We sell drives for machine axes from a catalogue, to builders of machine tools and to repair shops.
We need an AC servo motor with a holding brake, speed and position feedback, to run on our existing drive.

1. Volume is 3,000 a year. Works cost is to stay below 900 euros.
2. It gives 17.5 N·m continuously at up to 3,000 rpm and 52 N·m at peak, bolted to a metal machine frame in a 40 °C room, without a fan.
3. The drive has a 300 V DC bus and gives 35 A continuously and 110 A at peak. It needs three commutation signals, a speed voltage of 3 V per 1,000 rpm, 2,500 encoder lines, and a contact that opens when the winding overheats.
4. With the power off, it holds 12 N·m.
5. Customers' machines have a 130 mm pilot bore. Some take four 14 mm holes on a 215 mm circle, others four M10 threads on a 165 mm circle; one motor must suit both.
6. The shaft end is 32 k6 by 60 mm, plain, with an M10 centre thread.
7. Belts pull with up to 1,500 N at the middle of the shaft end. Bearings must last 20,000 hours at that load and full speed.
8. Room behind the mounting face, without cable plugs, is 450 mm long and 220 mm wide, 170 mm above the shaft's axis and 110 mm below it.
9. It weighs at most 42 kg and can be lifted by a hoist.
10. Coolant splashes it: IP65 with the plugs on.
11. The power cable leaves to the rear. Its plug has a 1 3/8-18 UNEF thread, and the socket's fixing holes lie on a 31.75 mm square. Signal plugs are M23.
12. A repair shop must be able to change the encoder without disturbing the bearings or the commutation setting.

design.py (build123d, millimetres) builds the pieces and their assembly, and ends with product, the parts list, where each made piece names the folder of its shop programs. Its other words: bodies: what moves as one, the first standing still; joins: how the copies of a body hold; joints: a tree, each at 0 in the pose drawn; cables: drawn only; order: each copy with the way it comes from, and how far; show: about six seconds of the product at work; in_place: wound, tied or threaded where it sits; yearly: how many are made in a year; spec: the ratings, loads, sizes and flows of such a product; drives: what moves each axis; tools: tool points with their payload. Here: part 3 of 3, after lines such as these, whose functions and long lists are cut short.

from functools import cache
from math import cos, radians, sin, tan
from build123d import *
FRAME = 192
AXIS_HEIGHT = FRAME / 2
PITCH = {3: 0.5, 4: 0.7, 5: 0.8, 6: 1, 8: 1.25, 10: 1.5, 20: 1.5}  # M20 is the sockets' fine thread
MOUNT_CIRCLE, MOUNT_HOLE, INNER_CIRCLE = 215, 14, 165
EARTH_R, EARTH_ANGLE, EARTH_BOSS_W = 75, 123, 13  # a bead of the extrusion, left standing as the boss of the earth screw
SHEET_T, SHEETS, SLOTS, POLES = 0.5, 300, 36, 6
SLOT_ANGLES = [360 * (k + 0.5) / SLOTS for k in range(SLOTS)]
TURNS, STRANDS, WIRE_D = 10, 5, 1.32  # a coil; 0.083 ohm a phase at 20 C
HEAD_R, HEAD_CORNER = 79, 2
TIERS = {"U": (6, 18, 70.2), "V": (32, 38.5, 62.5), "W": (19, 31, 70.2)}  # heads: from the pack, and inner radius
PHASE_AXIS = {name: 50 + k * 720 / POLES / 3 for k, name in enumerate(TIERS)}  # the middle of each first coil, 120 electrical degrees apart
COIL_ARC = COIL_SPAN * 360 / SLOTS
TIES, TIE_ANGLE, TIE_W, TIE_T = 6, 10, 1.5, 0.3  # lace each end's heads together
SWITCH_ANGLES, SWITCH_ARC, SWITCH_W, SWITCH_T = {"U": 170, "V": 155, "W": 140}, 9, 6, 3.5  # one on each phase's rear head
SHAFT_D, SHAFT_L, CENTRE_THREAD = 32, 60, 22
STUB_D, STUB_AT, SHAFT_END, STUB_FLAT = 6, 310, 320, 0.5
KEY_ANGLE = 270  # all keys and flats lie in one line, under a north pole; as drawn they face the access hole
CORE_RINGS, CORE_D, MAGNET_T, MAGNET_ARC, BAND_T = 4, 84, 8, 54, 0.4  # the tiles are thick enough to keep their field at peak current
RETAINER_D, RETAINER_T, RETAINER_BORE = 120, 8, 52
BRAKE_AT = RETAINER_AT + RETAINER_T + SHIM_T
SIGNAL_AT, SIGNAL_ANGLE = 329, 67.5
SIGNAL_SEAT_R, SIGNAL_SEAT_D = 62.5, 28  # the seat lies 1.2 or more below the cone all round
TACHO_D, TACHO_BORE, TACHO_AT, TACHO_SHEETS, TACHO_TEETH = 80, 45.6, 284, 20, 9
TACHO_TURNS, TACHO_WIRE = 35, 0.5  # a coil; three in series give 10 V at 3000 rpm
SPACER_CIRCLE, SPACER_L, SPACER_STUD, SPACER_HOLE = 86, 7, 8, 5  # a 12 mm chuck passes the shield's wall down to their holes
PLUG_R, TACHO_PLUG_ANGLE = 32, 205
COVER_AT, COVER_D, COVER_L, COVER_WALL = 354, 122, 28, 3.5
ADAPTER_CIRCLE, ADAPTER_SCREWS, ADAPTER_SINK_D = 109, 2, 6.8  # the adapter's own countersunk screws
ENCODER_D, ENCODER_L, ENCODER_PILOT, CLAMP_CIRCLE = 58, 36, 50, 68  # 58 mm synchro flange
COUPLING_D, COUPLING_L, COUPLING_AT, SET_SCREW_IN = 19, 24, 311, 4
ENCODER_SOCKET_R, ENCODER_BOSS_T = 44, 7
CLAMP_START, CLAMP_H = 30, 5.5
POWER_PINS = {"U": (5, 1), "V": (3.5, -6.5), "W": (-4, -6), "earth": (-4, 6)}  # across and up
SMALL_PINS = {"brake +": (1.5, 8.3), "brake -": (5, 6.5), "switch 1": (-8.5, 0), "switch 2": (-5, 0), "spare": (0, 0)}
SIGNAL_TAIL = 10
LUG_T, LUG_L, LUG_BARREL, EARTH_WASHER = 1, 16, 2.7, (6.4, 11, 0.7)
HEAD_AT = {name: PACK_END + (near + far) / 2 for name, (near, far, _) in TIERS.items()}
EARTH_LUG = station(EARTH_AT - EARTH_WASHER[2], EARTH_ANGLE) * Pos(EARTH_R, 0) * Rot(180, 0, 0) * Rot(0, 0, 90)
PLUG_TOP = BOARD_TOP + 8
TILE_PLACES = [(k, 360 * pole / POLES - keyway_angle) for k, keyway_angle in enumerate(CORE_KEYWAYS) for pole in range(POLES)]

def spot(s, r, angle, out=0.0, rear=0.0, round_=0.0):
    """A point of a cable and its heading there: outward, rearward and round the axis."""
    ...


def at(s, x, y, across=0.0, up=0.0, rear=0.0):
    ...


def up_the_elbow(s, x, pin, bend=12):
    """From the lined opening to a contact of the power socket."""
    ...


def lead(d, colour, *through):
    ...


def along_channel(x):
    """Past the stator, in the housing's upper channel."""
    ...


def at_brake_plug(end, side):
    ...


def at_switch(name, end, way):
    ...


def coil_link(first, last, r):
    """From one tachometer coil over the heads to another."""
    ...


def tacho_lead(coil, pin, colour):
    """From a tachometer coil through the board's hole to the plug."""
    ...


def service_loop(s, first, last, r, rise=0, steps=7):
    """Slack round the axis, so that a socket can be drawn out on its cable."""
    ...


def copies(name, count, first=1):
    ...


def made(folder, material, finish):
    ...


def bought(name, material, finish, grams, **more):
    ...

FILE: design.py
def thread(male, d, start, end, pitch=None):
    return {"male": male, "d": d, "pitch": pitch or PITCH[d], "from": start, "to": end}


def put(names, way, travel):
    return {"put": [names] if isinstance(names, str) else names, "from": list(way), "travel": travel}


FRONT, REAR, UP, DOWN = (1, 0, 0), (-1, 0, 0), (0, 0, 1), (0, 0, -1)
OVER_HEADS = HEAD_R + 2.6
SIGNAL_WAY = (0, -cos(radians(SIGNAL_ANGLE)), sin(radians(SIGNAL_ANGLE)))
PAINT = "#17181c paint"
SHEET_COPIES, TACHO_SHEET_COPIES = copies("Stator sheet", SHEETS), copies("Tacho sheet", TACHO_SHEETS)
PHASES = [f"Phase winding {name}-1" for name in TIERS]
TAPES = {name: copies(f"Head tape {name}", 2) for name in TIERS}
TILES = copies("Magnet tile", CORE_RINGS * POLES)
BRAKE = "permanent-magnet holding brake 14 N m, 24 V 0.75 A"
ENCODER = "incremental encoder 58 mm, synchro flange, 2500 lines, 5 V 100 mA, to 100 C"

product = {
    "name": "AC servo motor, frame 112",
    "yearly": 3000,
    "pieces": {
        "Housing": made("housing", "aluminium 6063-T6", PAINT),
        "Front flange": made("front_flange", "aluminium A380", "aluminium"),
        "Rear shield": made("rear_shield", "aluminium A380", PAINT),
        "Encoder adapter": made("encoder_adapter", "aluminium 6061-T6", PAINT),
        "Rear cover": made("rear_cover", "aluminium A380", PAINT),
        "Power elbow": made("power_elbow", "aluminium A380", PAINT),
        "Cover gasket": made("cover_gasket", "rubber NBR", "black rubber"),
        "Elbow gasket": made("elbow_gasket", "rubber NBR", "black rubber"),
        "Lead bush": made("lead_bush", "PBT-GF30 V0", "black plastic"),
        "Rating plate": made("rating_plate", "aluminium 5052-H32", "#5a5c60 paint"),
        "Stator sheet": made("stator_sheet", "electrical steel M400-50A", "steel"),  # the strip comes insulated on both sides
        "Slot liner": made("slot_liner", "PPSU", "#e8dfc0 plastic"),
        "Slot wedge": made("slot_wedge", "PPSU", "#8a5a2b plastic"),
        "Shaft": made("shaft", "steel C45", "steel"),
        "Shaft tail": made("shaft_tail", "steel C45", "steel"),
        "Core ring": made("core_ring", "structural steel S355", "steel"),
        "Balance ring": made("balance_ring", "aluminium 6061-T6", "aluminium"),
        "Bearing retainer": made("bearing_retainer", "mild steel S235", "blackened steel"),
        "Brake shim": made("brake_shim", "stainless steel 304", "steel"),
        "Tacho hub": made("tacho_hub", "free-cutting steel 11SMnPb30", "steel"),
        "Tacho sheet": made("tacho_sheet", "electrical steel M400-50A", "steel"),
        "Tacho cap": made("tacho_cap", "PBT-GF30", "black plastic"),
        "Clamp ring": made("clamp_ring", "structural steel S355", "zinc steel"),
        "Hall board": made("hall_board", "FR4", "green plastic"),
        **{f"Phase winding {name}": bought(f"enamelled copper wire {WIRE_D} mm, class H: stator winding of a servo motor phase, {POLES} x {TURNS} turns of {STRANDS} wires, 35 A", "copper", "copper", 2010)
           for name in TIERS},
        **{f"Head tape {name}": bought("aramid insulating tape 0.15 mm, class H, half-lapped", "aramid paper", "#e8dfc0 plastic", 8) for name in TIERS},
        "Head tie": bought("glass lacing tape 1.5 mm, class H", "glass fibre", "white plastic", 0.1),
        "Thermal switch": bought("bimetal thermal switch 140 C in an insulating cap, normally closed, 250 V 2.5 A", "PBT-GF30", "white plastic", 2),
        "Magnet tile": bought("ferrite arc magnet R 50 x R 42 x 37.4, remanence 0.43 T, coercivity 390 kA/m", "ferrite", "#3a3a3c paint", 63),
        "Rotor band": bought("glass banding tape in epoxy, 0.2 mm, two layers", "glass fibre", "#c9c48a plastic", 35),
        "Front bearing outer ring": bought("ball bearing 6208-2Z", "bearing steel 100Cr6", "steel", 250),
        "Front bearing inner ring": bought("ball bearing 6208-2Z", "bearing steel 100Cr6", "steel", 120),
        "Rear bearing outer ring": bought("ball bearing 6206-2Z", "bearing steel 100Cr6", "steel", 135),
        "Rear bearing inner ring": bought("ball bearing 6206-2Z", "bearing steel 100Cr6", "steel", 65),
        "Bearing washer": bought("shim ring DIN 988 40 x 50 x 1", "steel", "steel", 5.5),
        "Front circlip": bought("circlip DIN 471 40 x 1.75", "spring steel", "blackened steel", 6, flexible=True),
        "Brake circlip": bought("circlip DIN 471 48 x 1.75", "spring steel", "blackened steel", 8, flexible=True),
        "Rear circlip": bought("circlip DIN 471 30 x 1.5", "spring steel", "blackened steel", 3.3, flexible=True),
        "Wave spring": bought("wave spring washer 61 x 53 for a 62 mm bearing, free height 5", "spring steel", "steel", 3.4, flexible=True),
        "Shaft seal": bought("radial shaft seal DIN 3760 40 x 52 x 7", "rubber FKM", "black rubber", 9),
        "Housing O-ring": {"bought": "ORING 172x2", "material": "rubber NBR", "finish": "black rubber"},
        "Adapter O-ring": {"bought": "ORING 98x2", "material": "rubber NBR", "finish": "black rubber"},
        "Socket O-ring": {"bought": "ORING 21x1.5", "material": "rubber NBR", "finish": "black rubber"},
        "Brake magnet": bought(BRAKE + ", magnet body", "steel", "zinc steel", 850),
        "Brake armature": bought(BRAKE + ", armature with hub", "steel", "steel", 500),
        "Brake key": bought("parallel key DIN 6885 A 8 x 7 x 18", "steel C45", "steel", 7),
        "Tacho key": bought("parallel key DIN 6885 A 4 x 4 x 10", "steel C45", "steel", 1.2),
        "Core key": bought("parallel key DIN 6885 A 8 x 7 x 125", "steel C45", "steel", 54),
        "Index pin": {"bought": "ISO2338 2x8"},
        "Brake plug": bought("keyed wire-to-wire plug and socket, 2 pins, 3 mm pitch, 5 A", "PA6", "black plastic", 2),
        "Tacho magnet": bought("six-pole ring magnet 44 x 36 x 13, samarium cobalt in a stainless sleeve, with index notch", "steel", "steel", 54),
        "Commutation magnet": bought("six-pole ring magnet 44 x 32 x 3, bonded neodymium, with index notch", "ferrite", "#3a3a3c paint", 13),
        "Tacho washer": {"bought": "ISO7089 M10"},
        "Tacho nut": {"bought": "ISO7040 M10"},
        "Tacho coil": bought(f"enamelled copper wire {TACHO_WIRE} mm: tachometer coil, {TACHO_TURNS} turns", "copper", "copper", 2.9),
        "Spacer": bought("hexagon spacer M3 x 7, male and female", "brass", "brass", 1.5,
                         threads=[thread(True, 3, [0, 0, 0], [0, 0, -SPACER_STUD]), thread(False, 3, [0, 0, SPACER_L], [0, 0, SPACER_L - SPACER_HOLE])]),
        "Signal plug": bought("JST PH header and keyed plug, 9 pins", "PA6", "white plastic", 1),
        "Tacho plug": bought("JST PH header and keyed plug, 4 pins", "PA6", "white plastic", 0.5),
        "Coupling": bought("bellows coupling 19 x 24, bores 6", "stainless steel 304", "steel", 16,
                           threads=[thread(False, 4, [0, COUPLING_D / 2, z], [0, STUB_D / 2, z]) for z in (SET_SCREW_IN, COUPLING_L - SET_SCREW_IN)]),
        "Encoder": bought(ENCODER, "aluminium", "#8a8d92 paint", 230),
        "Encoder shaft": bought(ENCODER, "stainless steel 304", "steel", 7),
        "Synchro clamp": bought("synchro clamp for 58 mm encoders", "steel", "zinc steel", 4),
        **{name: bought(f"M23 panel socket, {insert}, 160 V 8 A, thread M20 x 1.5, IP67", "brass", "nickel", 45, inside="#3c4428 plastic", threads=[thread(True, 20, [0, 0, 0], [0, 0, -8])])
           for name, insert in (("Signal socket", "12 pins, one key"), ("Encoder socket", "17 pins, two keys"))},
        "Power socket": bought("circular flange socket with the thread, rear barrel and holes of MIL-DTL-5015 shell 22, 9 crimp pins, earth pin bonded to the shell, 500 V 46 A, IP67", "aluminium", "nickel", 55),
        "Earth lug": bought("ring terminal DIN 46234 M6, 6 mm2", "copper", "tin", 2.5),
        "Earth washer": bought("toothed washer DIN 6798 A 6.4", "spring steel", "zinc steel", 0.4),  # under the lug, it bites the bare housing; drawn without its teeth
        "Lifting eye": bought("eye bolt DIN 580 M8", "steel", PAINT, 50, threads=[thread(True, 8, [0, 0, 0], [0, 0, -13])]),
        "Drive rivet": bought("round head grooved pin ISO 8746 2 x 5", "stainless steel 304", "steel", 0.2),
        "Board washer": {"bought": "ISO7089 M3"},
        # All screws but the earth screw go in with medium thread locker.
        "Set screw": {"bought": "ISO4026 M4x6"},
        "Access plug": {"bought": "ISO4026 M6x8", "finish": PAINT},  # the thread locker seals it
        "Adapter screw": {"bought": "ISO10642 M3x10"},
        "Flange screw": {"bought": "ISO4762 M8x25", "finish": "blackened steel"},
        "Shield screw": {"bought": "ISO4762 M8x25", "finish": PAINT},
        "Cover screw": {"bought": "ISO4762 M4x45", "finish": PAINT},
        "Elbow screw": {"bought": "ISO4762 M3x12", "finish": PAINT},
        "Socket screw": {"bought": "ISO7380 M3x8", "finish": PAINT},
        "Brake screw": {"bought": "ISO4762 M5x30"},
        "Earth screw": {"bought": "ISO4762 M6x12", "finish": "zinc steel"},
        "Board screw": {"bought": "ISO4762 M3x6"},
        "Clamp screw": {"bought": "ISO4762 M3x10"},
    },
    "bodies": {
        "frame": ["Housing-1"],
        "rotor": ["Shaft-1", "Shaft tail-1", *copies("Balance ring", 2), *copies("Core ring", CORE_RINGS), *TILES, "Rotor band-1", "Front bearing inner ring-1", "Rear bearing inner ring-1",
                  "Bearing washer-1", "Front circlip-1", "Brake circlip-1", "Rear circlip-1", "Brake armature-1", "Brake key-1", "Core key-1", "Tacho key-1", "Tacho hub-1", "Index pin-1", "Tacho magnet-1",
                  "Commutation magnet-1", "Tacho washer-1", "Tacho nut-1", "Coupling-1", *copies("Set screw", 2), "Encoder shaft-1"],
    },

    "joins": [
        *[[a, b, "weld"] for pack in (SHEET_COPIES, TACHO_SHEET_COPIES) for a, b in zip(pack, pack[1:])],  # laser seams along the pack's back
        *[[sheet, "Housing-1", "press"] for sheet in SHEET_COPIES],  # the welded pack is shrunk in as one, with the housing at 180 C
        # Impregnating resin bonds all that touches in a stator; one partner is named for each piece
        *[[liner, SHEET_COPIES[0], "glue"] for liner in copies("Slot liner", SLOTS)],
        *[[wedge, liner, "glue"] for wedge, liner in zip(copies("Slot wedge", SLOTS), copies("Slot liner", SLOTS))],
        *[[phase, f"Slot liner-{SLOT_ANGLES.index(PHASE_AXIS[name] - COIL_ARC / 2) + 1}", "glue"] for phase, name in zip(PHASES, TIERS)],
        *[[tape, phase, "glue"] for phase, name in zip(PHASES, TIERS) for tape in TAPES[name]],
        *[[tie, TAPES["V"][k % 2], "tie"] for k, tie in enumerate(copies("Head tie", 2 * TIES))],
        *[[switch, TAPES[name][1], "glue"] for switch, name in zip(copies("Thermal switch", 3), SWITCH_ANGLES)],
        *[[cap, sheet, "glue"] for cap, sheet in zip(copies("Tacho cap", 2), (TACHO_SHEET_COPIES[0], TACHO_SHEET_COPIES[-1]))],
        *[[coil, "Tacho cap-1", "glue"] for coil in copies("Tacho coil", TACHO_TEETH)],
        ["Shaft tail-1", "Shaft-1", "weld"],  # a laser seam all round, below the core's seat; the tight plug centres it
        *[[piece, "Shaft-1", "press"] for piece in ("Balance ring-1", *copies("Core ring", CORE_RINGS), "Front bearing inner ring-1", "Brake armature-1")],
        *[[ring, "Shaft tail-1", "press"] for ring in ("Balance ring-2", "Rear bearing inner ring-1")],
        *[[tile, f"Core ring-{k // POLES + 1}", "glue"] for k, tile in enumerate(TILES)],
        ["Rotor band-1", TILES[0], "glue"],  # it is cured onto all the tiles
        *[[f"{place} circlip-1", shaft, "snap"] for place, shaft in (("Front", "Shaft-1"), ("Brake", "Shaft-1"), ("Rear", "Shaft tail-1"))],
        ["Index pin-1", "Tacho hub-1", "press"],
        ["Tacho magnet-1", "Tacho hub-1", "glue"],
        ["Commutation magnet-1", "Tacho hub-1", "glue"],
        ["Shaft seal-1", "Front flange-1", "press"],
        ["Brake plug-1", "Front flange-1", "glue"],  # the socket's half, with silicone
        ["Signal plug-1", "Hall board-1", "solder"],
        ["Tacho plug-1", "Hall board-1", "solder"],
        *[[rivet, "Housing-1", "press"] for rivet in copies("Drive rivet", 2)],  # they grip by three raised grooves, and are drawn plain
    ],
    "joints": [{"name": "shaft", "type": "hinge", "on": "frame", "moves": "rotor", "at": [0, 0, AXIS_HEIGHT], "axis": FRONT}],
    "drives": [{"joint": "shaft", "by": ["Phase winding U-1", "Magnet tile-1"], "rated": 17.5, "peak": 52, "speed": 18000, "brake": True}],
    "tools": [{"on": "Shaft-1", "at": [SHAFT_L / 2, 0, AXIS_HEIGHT], "payload_kg": 5}],
    # Supply, all from the drive in its cabinet, which also holds the fuses, the stop circuit, the contactor and the brake's suppressor:
    #   phases U, V, W: 300 V bus, 35 A continuous, 110 A peak, at 0.5 N m/A with the magnets at 100 C; power socket, 6 mm2 leads, star point on the rear head
    #   earth: power socket, 6 mm2 lead through the upper channel to its own M6 screw in the housing
    #   brake: 24 V 0.75 A from the drive's brake output; power socket, two leads through the upper channel to the brake plug
    #   thermal switches: the drive's 24 V monitor input; power socket, two leads, the three in series
    #   Hall board: 15 V 50 mA; signal socket, nine cores, with the three Hall signals and the tachometer's phases and star
    #   tachometer: three coils in series a phase, in star, 3 V at 1000 rpm behind the board's dividers; four leads to the Hall board's tacho plug
    #   encoder: 5 V 100 mA; its own socket, eight cores, A, B and index as pairs
    # The power socket's leads have crimp contacts and 40 of slack, which is drawn back and laced to the rear head before the shield goes on; it is left out, as are the woven glass sleeves that cover them in the housing's opening
    "cables": [
        lead(4, "black", spot(250, HEAD_R, PHASE_AXIS["U"] + 5, out=0.35, round_=1), spot(250, OVER_HEADS + 0.4, 68, round_=1), spot(250, OVER_HEADS + 0.4, 80, round_=1), *up_the_elbow(250, 4, POWER_PINS["U"])),
        lead(4, "black", at(HEAD_AT["V"], 3.5, HEAD_R, up=0.8, rear=-1), at(267, 3.5, 83.5, up=0.5, rear=-1), *up_the_elbow(257, 3.5, POWER_PINS["V"])),
        lead(4, "black", spot(263, HEAD_R, PHASE_AXIS["W"] - 12, out=0.35, round_=-1), spot(260, OVER_HEADS + 0.4, 101, rear=-0.15, round_=-1), *up_the_elbow(258, -4, POWER_PINS["W"])),
        lead(4, "#9ab82c", ["frame", list((EARTH_LUG * Pos(LUG_L, 0, LUG_BARREL)).position), spot(0, 0, EARTH_ANGLE, round_=-1)[2]],
             at(37, -8, 77.5, across=1, up=0.4, rear=1.2), *along_channel(-3.5), *up_the_elbow(252.5, -3.5, POWER_PINS["earth"])),
        *[lead(3, "black", spot(HEAD_AT[name], HEAD_R, start, out=0.5, round_=way), spot((HEAD_AT[name] + HEAD_AT["V"]) / 2, OVER_HEADS, (start + 30) / 2, rear=0.6, round_=way),
               spot(HEAD_AT["V"], HEAD_R, 30, out=-0.5, round_=way)) for name, start, way in (("U", -5, 1), ("W", 60, -1))],
        *[lead(1.6, colour, spot(BRAKE_AT + 2, RETAINER_D / 2, 112 - side, out=1), spot(33, 66.5 + side, 110, out=0.3, rear=-1, round_=-0.1), at_brake_plug(-1, side))
          for colour, side in (("red", 1.5), ("blue", -1.5))],
        *[lead(1.6, colour, at_brake_plug(1, side), spot(28, 73 + side, 66, rear=0.3, round_=-1), spot(35, 74 + side, 35, rear=1), spot(42, 76 + side, 55, round_=1),
               spot(42, 76 + side, 82, round_=1), *along_channel(x), *up_the_elbow(s, x, SMALL_PINS[pin]))
          for colour, side, s, x, pin in (("red", 1.5, 246, 1.5, "brake +"), ("blue", -1.5, 246.5, 4.5, "brake -"))],
        lead(1.4, "white", at_switch("W", -1, -1), spot(257, OVER_HEADS, 100, round_=-1), *up_the_elbow(255.5, -8, SMALL_PINS["switch 2"])),
        *[lead(1.4, "white", at_switch(a, 1, 1), at_switch(b, end, way)) for a, b, end, way in (("W", "V", -1, 1), ("V", "U", 1, -1))],
        lead(1.4, "white", at_switch("U", -1, -1), *[spot(HEAD_AT["U"], OVER_HEADS, angle, round_=-1) for angle in (140, 120, 100)], *up_the_elbow(252, -8, SMALL_PINS["switch 1"])),
        *[coil_link(first + step, first + step + 3, r) for first, r in ((-1, 27), (0, 29.5), (1, 32)) for step in (0, 3)],
        *[coil_link(first, first + 1, 31) for first in (-1, 0)],
        *[tacho_lead(coil, pin, colour) for pin, (coil, colour) in enumerate(((5, "brown"), (6, "red"), (7, "orange"), (8, "black")))],
        lead(4.5, "grey", spot(PLUG_TOP, PLUG_R, SIGNAL_ANGLE, rear=1), *service_loop(SIGNAL_AT - 1, SIGNAL_ANGLE + 25, SIGNAL_ANGLE + 302, r=PLUG_R),
             spot(SIGNAL_AT, SIGNAL_SEAT_R - SIGNAL_TAIL, SIGNAL_ANGLE, out=1)),
        lead(4, "grey", spot(350, ENCODER_D / 2, 205, out=0.7, round_=1), *service_loop(350, 265, 248 + 360, r=ENCODER_SOCKET_R - 2, rise=6), spot(COVER_AT + COVER_L - SIGNAL_TAIL, ENCODER_SOCKET_R, 270, rear=1)),
    ],
    "order": [
        {"put": ["Housing-1"]},
        {"group": "stator", "steps": [
            {"put": SHEET_COPIES[:1]},
            *[put(sheet, REAR, 5) for sheet in SHEET_COPIES[1:]],
            put(copies("Slot liner", SLOTS), REAR, 160),
            *[{"put": [phase], "in_place": "wound"} for phase in PHASES],  # the coils are wound on a former and fed in through the slots' mouths
            put(copies("Slot wedge", SLOTS), REAR, 200),
            *[{"put": TAPES[name], "in_place": "wound"} for name in TIERS],
            {"put": copies("Head tie", 2 * TIES), "in_place": "tied"},
            *[put(switch, spot(0, 0, angle, out=1)[2], 10) for switch, angle in zip(copies("Thermal switch", 3), SWITCH_ANGLES.values())]]},
        put("@stator", REAR, 235),
        *[put(piece, FRONT, 35) for piece in ("Earth washer-1", "Earth lug-1", "Earth screw-1")],
        put("Lead bush-1", UP, 15),
        put("Elbow gasket-1", UP, 10),
        put("Power elbow-1", UP, 10),
        put(["Elbow screw-1", "Elbow screw-4"], UP, 60),
        *[{"put": [screw], "path": [[0, 0, 12.3], [0, side * 15, 0]]} for screw, side in (("Elbow screw-2", 1), ("Elbow screw-3", -1))],  # under the socket's plate: a stub key turns them
        put("Elbow gasket-2", REAR, 10),
        put("Power socket-1", REAR, 20),
        put(copies("Socket screw", 4), REAR, 30),
        {"group": "rotor", "steps": [
            {"put": ["Shaft-1"]},
            put("Shaft tail-1", REAR, 50),
            put("Balance ring-1", REAR, 250),
            put("Core key-1", DOWN, 30),
            *[put(ring, REAR, 245) for ring in copies("Core ring", CORE_RINGS)],
            put("Balance ring-2", REAR, 90),
            *[put(tile, spot(0, 0, KEY_ANGLE + angle, out=1)[2], 20) for tile, (_, angle) in zip(TILES, TILE_PLACES)],
            {"put": ["Rotor band-1"], "in_place": "wound"},  # the rotor is then magnetised, in a fixture that takes it by the brake's keyway
            put(["Rear bearing outer ring-1", "Rear bearing inner ring-1"], REAR, 70),
            put("Rear circlip-1", REAR, 55),
            put(["Brake key-1", "Tacho key-1"], DOWN, 50),
            put("Brake armature-1", FRONT, 140),
            put("Brake circlip-1", FRONT, 120),
            put("Brake magnet-1", FRONT, 130),  # it clings to the armature until it is screwed down
            put("Bearing retainer-1", FRONT, 110),
            put(["Front bearing outer ring-1", "Front bearing inner ring-1"], FRONT, 95),
            put("Bearing washer-1", FRONT, 80),
            put("Front circlip-1", FRONT, 80),
            {"group": "flange", "steps": [{"put": ["Front flange-1"]}, put("Brake plug-1", REAR, 25), put("Housing O-ring-1", REAR, 25)]},
            put("@flange", FRONT, 100),
            *[put(shim, spot(0, 0, angle, out=1)[2], 30) for shim, angle in zip(copies("Brake shim", 4), range(45, 360, 90))],
            put(copies("Brake screw", 4), REAR, 305)]},  # the brake's gap now lies open to a feeler gauge, and each shim can be changed by taking out its screw
        put("@rotor", FRONT, 320),
        put(copies("Flange screw", 4), FRONT, 45),
        put("Shaft seal-1", FRONT, 75),
        {"group": "shield", "steps": [
            {"put": ["Rear shield-1"]},
            put("Wave spring-1", FRONT, 30),
            put("Housing O-ring-2", FRONT, 30)]},
        put("@shield", REAR, 75),
        put(copies("Shield screw", 4), REAR, 95),
        {"group": "tacho rotor", "steps": [{"put": ["Tacho hub-1"]}, put("Index pin-1", REAR, 12), put("Tacho magnet-1", FRONT, 20), put("Commutation magnet-1", REAR, 10)]},
        put("@tacho rotor", REAR, 75),
        put("Tacho washer-1", REAR, 60),
        put("Tacho nut-1", REAR, 55),  # 12 N m
        {"group": "tacho stator", "steps": [
            {"put": TACHO_SHEET_COPIES[:1]},
            *[put(sheet, REAR, 5) for sheet in TACHO_SHEET_COPIES[1:]],
            put("Tacho cap-1", FRONT, 10),
            put("Tacho cap-2", REAR, 10),
            {"put": copies("Tacho coil", TACHO_TEETH), "in_place": "wound"}]},
        put("@tacho stator", REAR, 75),
        put("Clamp ring-1", REAR, 60),
        put(copies("Spacer", 4), REAR, 65),
        {"group": "board", "steps": [{"put": ["Hall board-1"]}, put(["Signal plug-1", "Tacho plug-1"], REAR, 10)]},
        put("@board", REAR, 50),
        put(copies("Board washer", 4), REAR, 50),
        put(copies("Board screw", 4), REAR, 55),  # with the rotor locked by direct current, board and pack are first trimmed to their switching points
        {"group": "encoder", "steps": [
            {"put": ["Encoder adapter-1"]},
            put(["Encoder-1", "Encoder shaft-1"], REAR, 35),
            *[{"put": [clamp], "path": [spot(0, 0, CLAMP_START + 120 * k, out=2.2)[2], [-45, 0, 0]]} for k, clamp in enumerate(copies("Synchro clamp", 3))],
            put(copies("Clamp screw", 3), REAR, 45),
            put("Coupling-1", FRONT, 15),
            put("Set screw-2", DOWN, 15),
            put("Adapter O-ring-1", FRONT, 40)]},
        put("@encoder", REAR, 45),
        put(copies("Adapter screw", ADAPTER_SCREWS), REAR, 40),
        put("Set screw-1", DOWN, 75),  # through the access hole
        put("Access plug-1", DOWN, 15),
        put("Socket O-ring-1", SIGNAL_WAY, 20),
        put("Signal socket-1", SIGNAL_WAY, 30),  # a socket's shell is screwed in and its wired insert clipped in after it; they are one piece here
        put("Cover gasket-1", REAR, 30),
        put("Rear cover-1", REAR, 30),
        put(copies("Cover screw", 4), REAR, 50),
        put("Socket O-ring-2", REAR, 10),
        put("Encoder socket-1", REAR, 15),
        put("Rating plate-1", UP, 10),
        put(copies("Drive rivet", 2), UP, 10),
        put(copies("Lifting eye", 2), UP, 50),
    ],
    "show": [{"move": {"shaft": 90}, "seconds": 1}, {"move": {"shaft": -90}, "seconds": 1}, {"move": {"shaft": 1080}, "seconds": 2.5}, {"move": {"shaft": 0}, "seconds": 1.5}],
    "spec": {"grams": 37000,  # an estimate for this stack with its brake
             "size": [None, FRAME, None], "volts": 300, "ip": 65,
             "mates": [["Front flange-1", f"PCD {MOUNT_CIRCLE}"], ["Front flange-1", f"PCD {INNER_CIRCLE}"], ["Shaft-1", "M10"]],
             "loads": [{"joint": "shaft", "newton_metres": 52}, {"on": "Shaft-1", "newtons": 1500, "way": [0, 0, -1], "at": [SHAFT_L / 2, 0, AXIS_HEIGHT]}]},
}
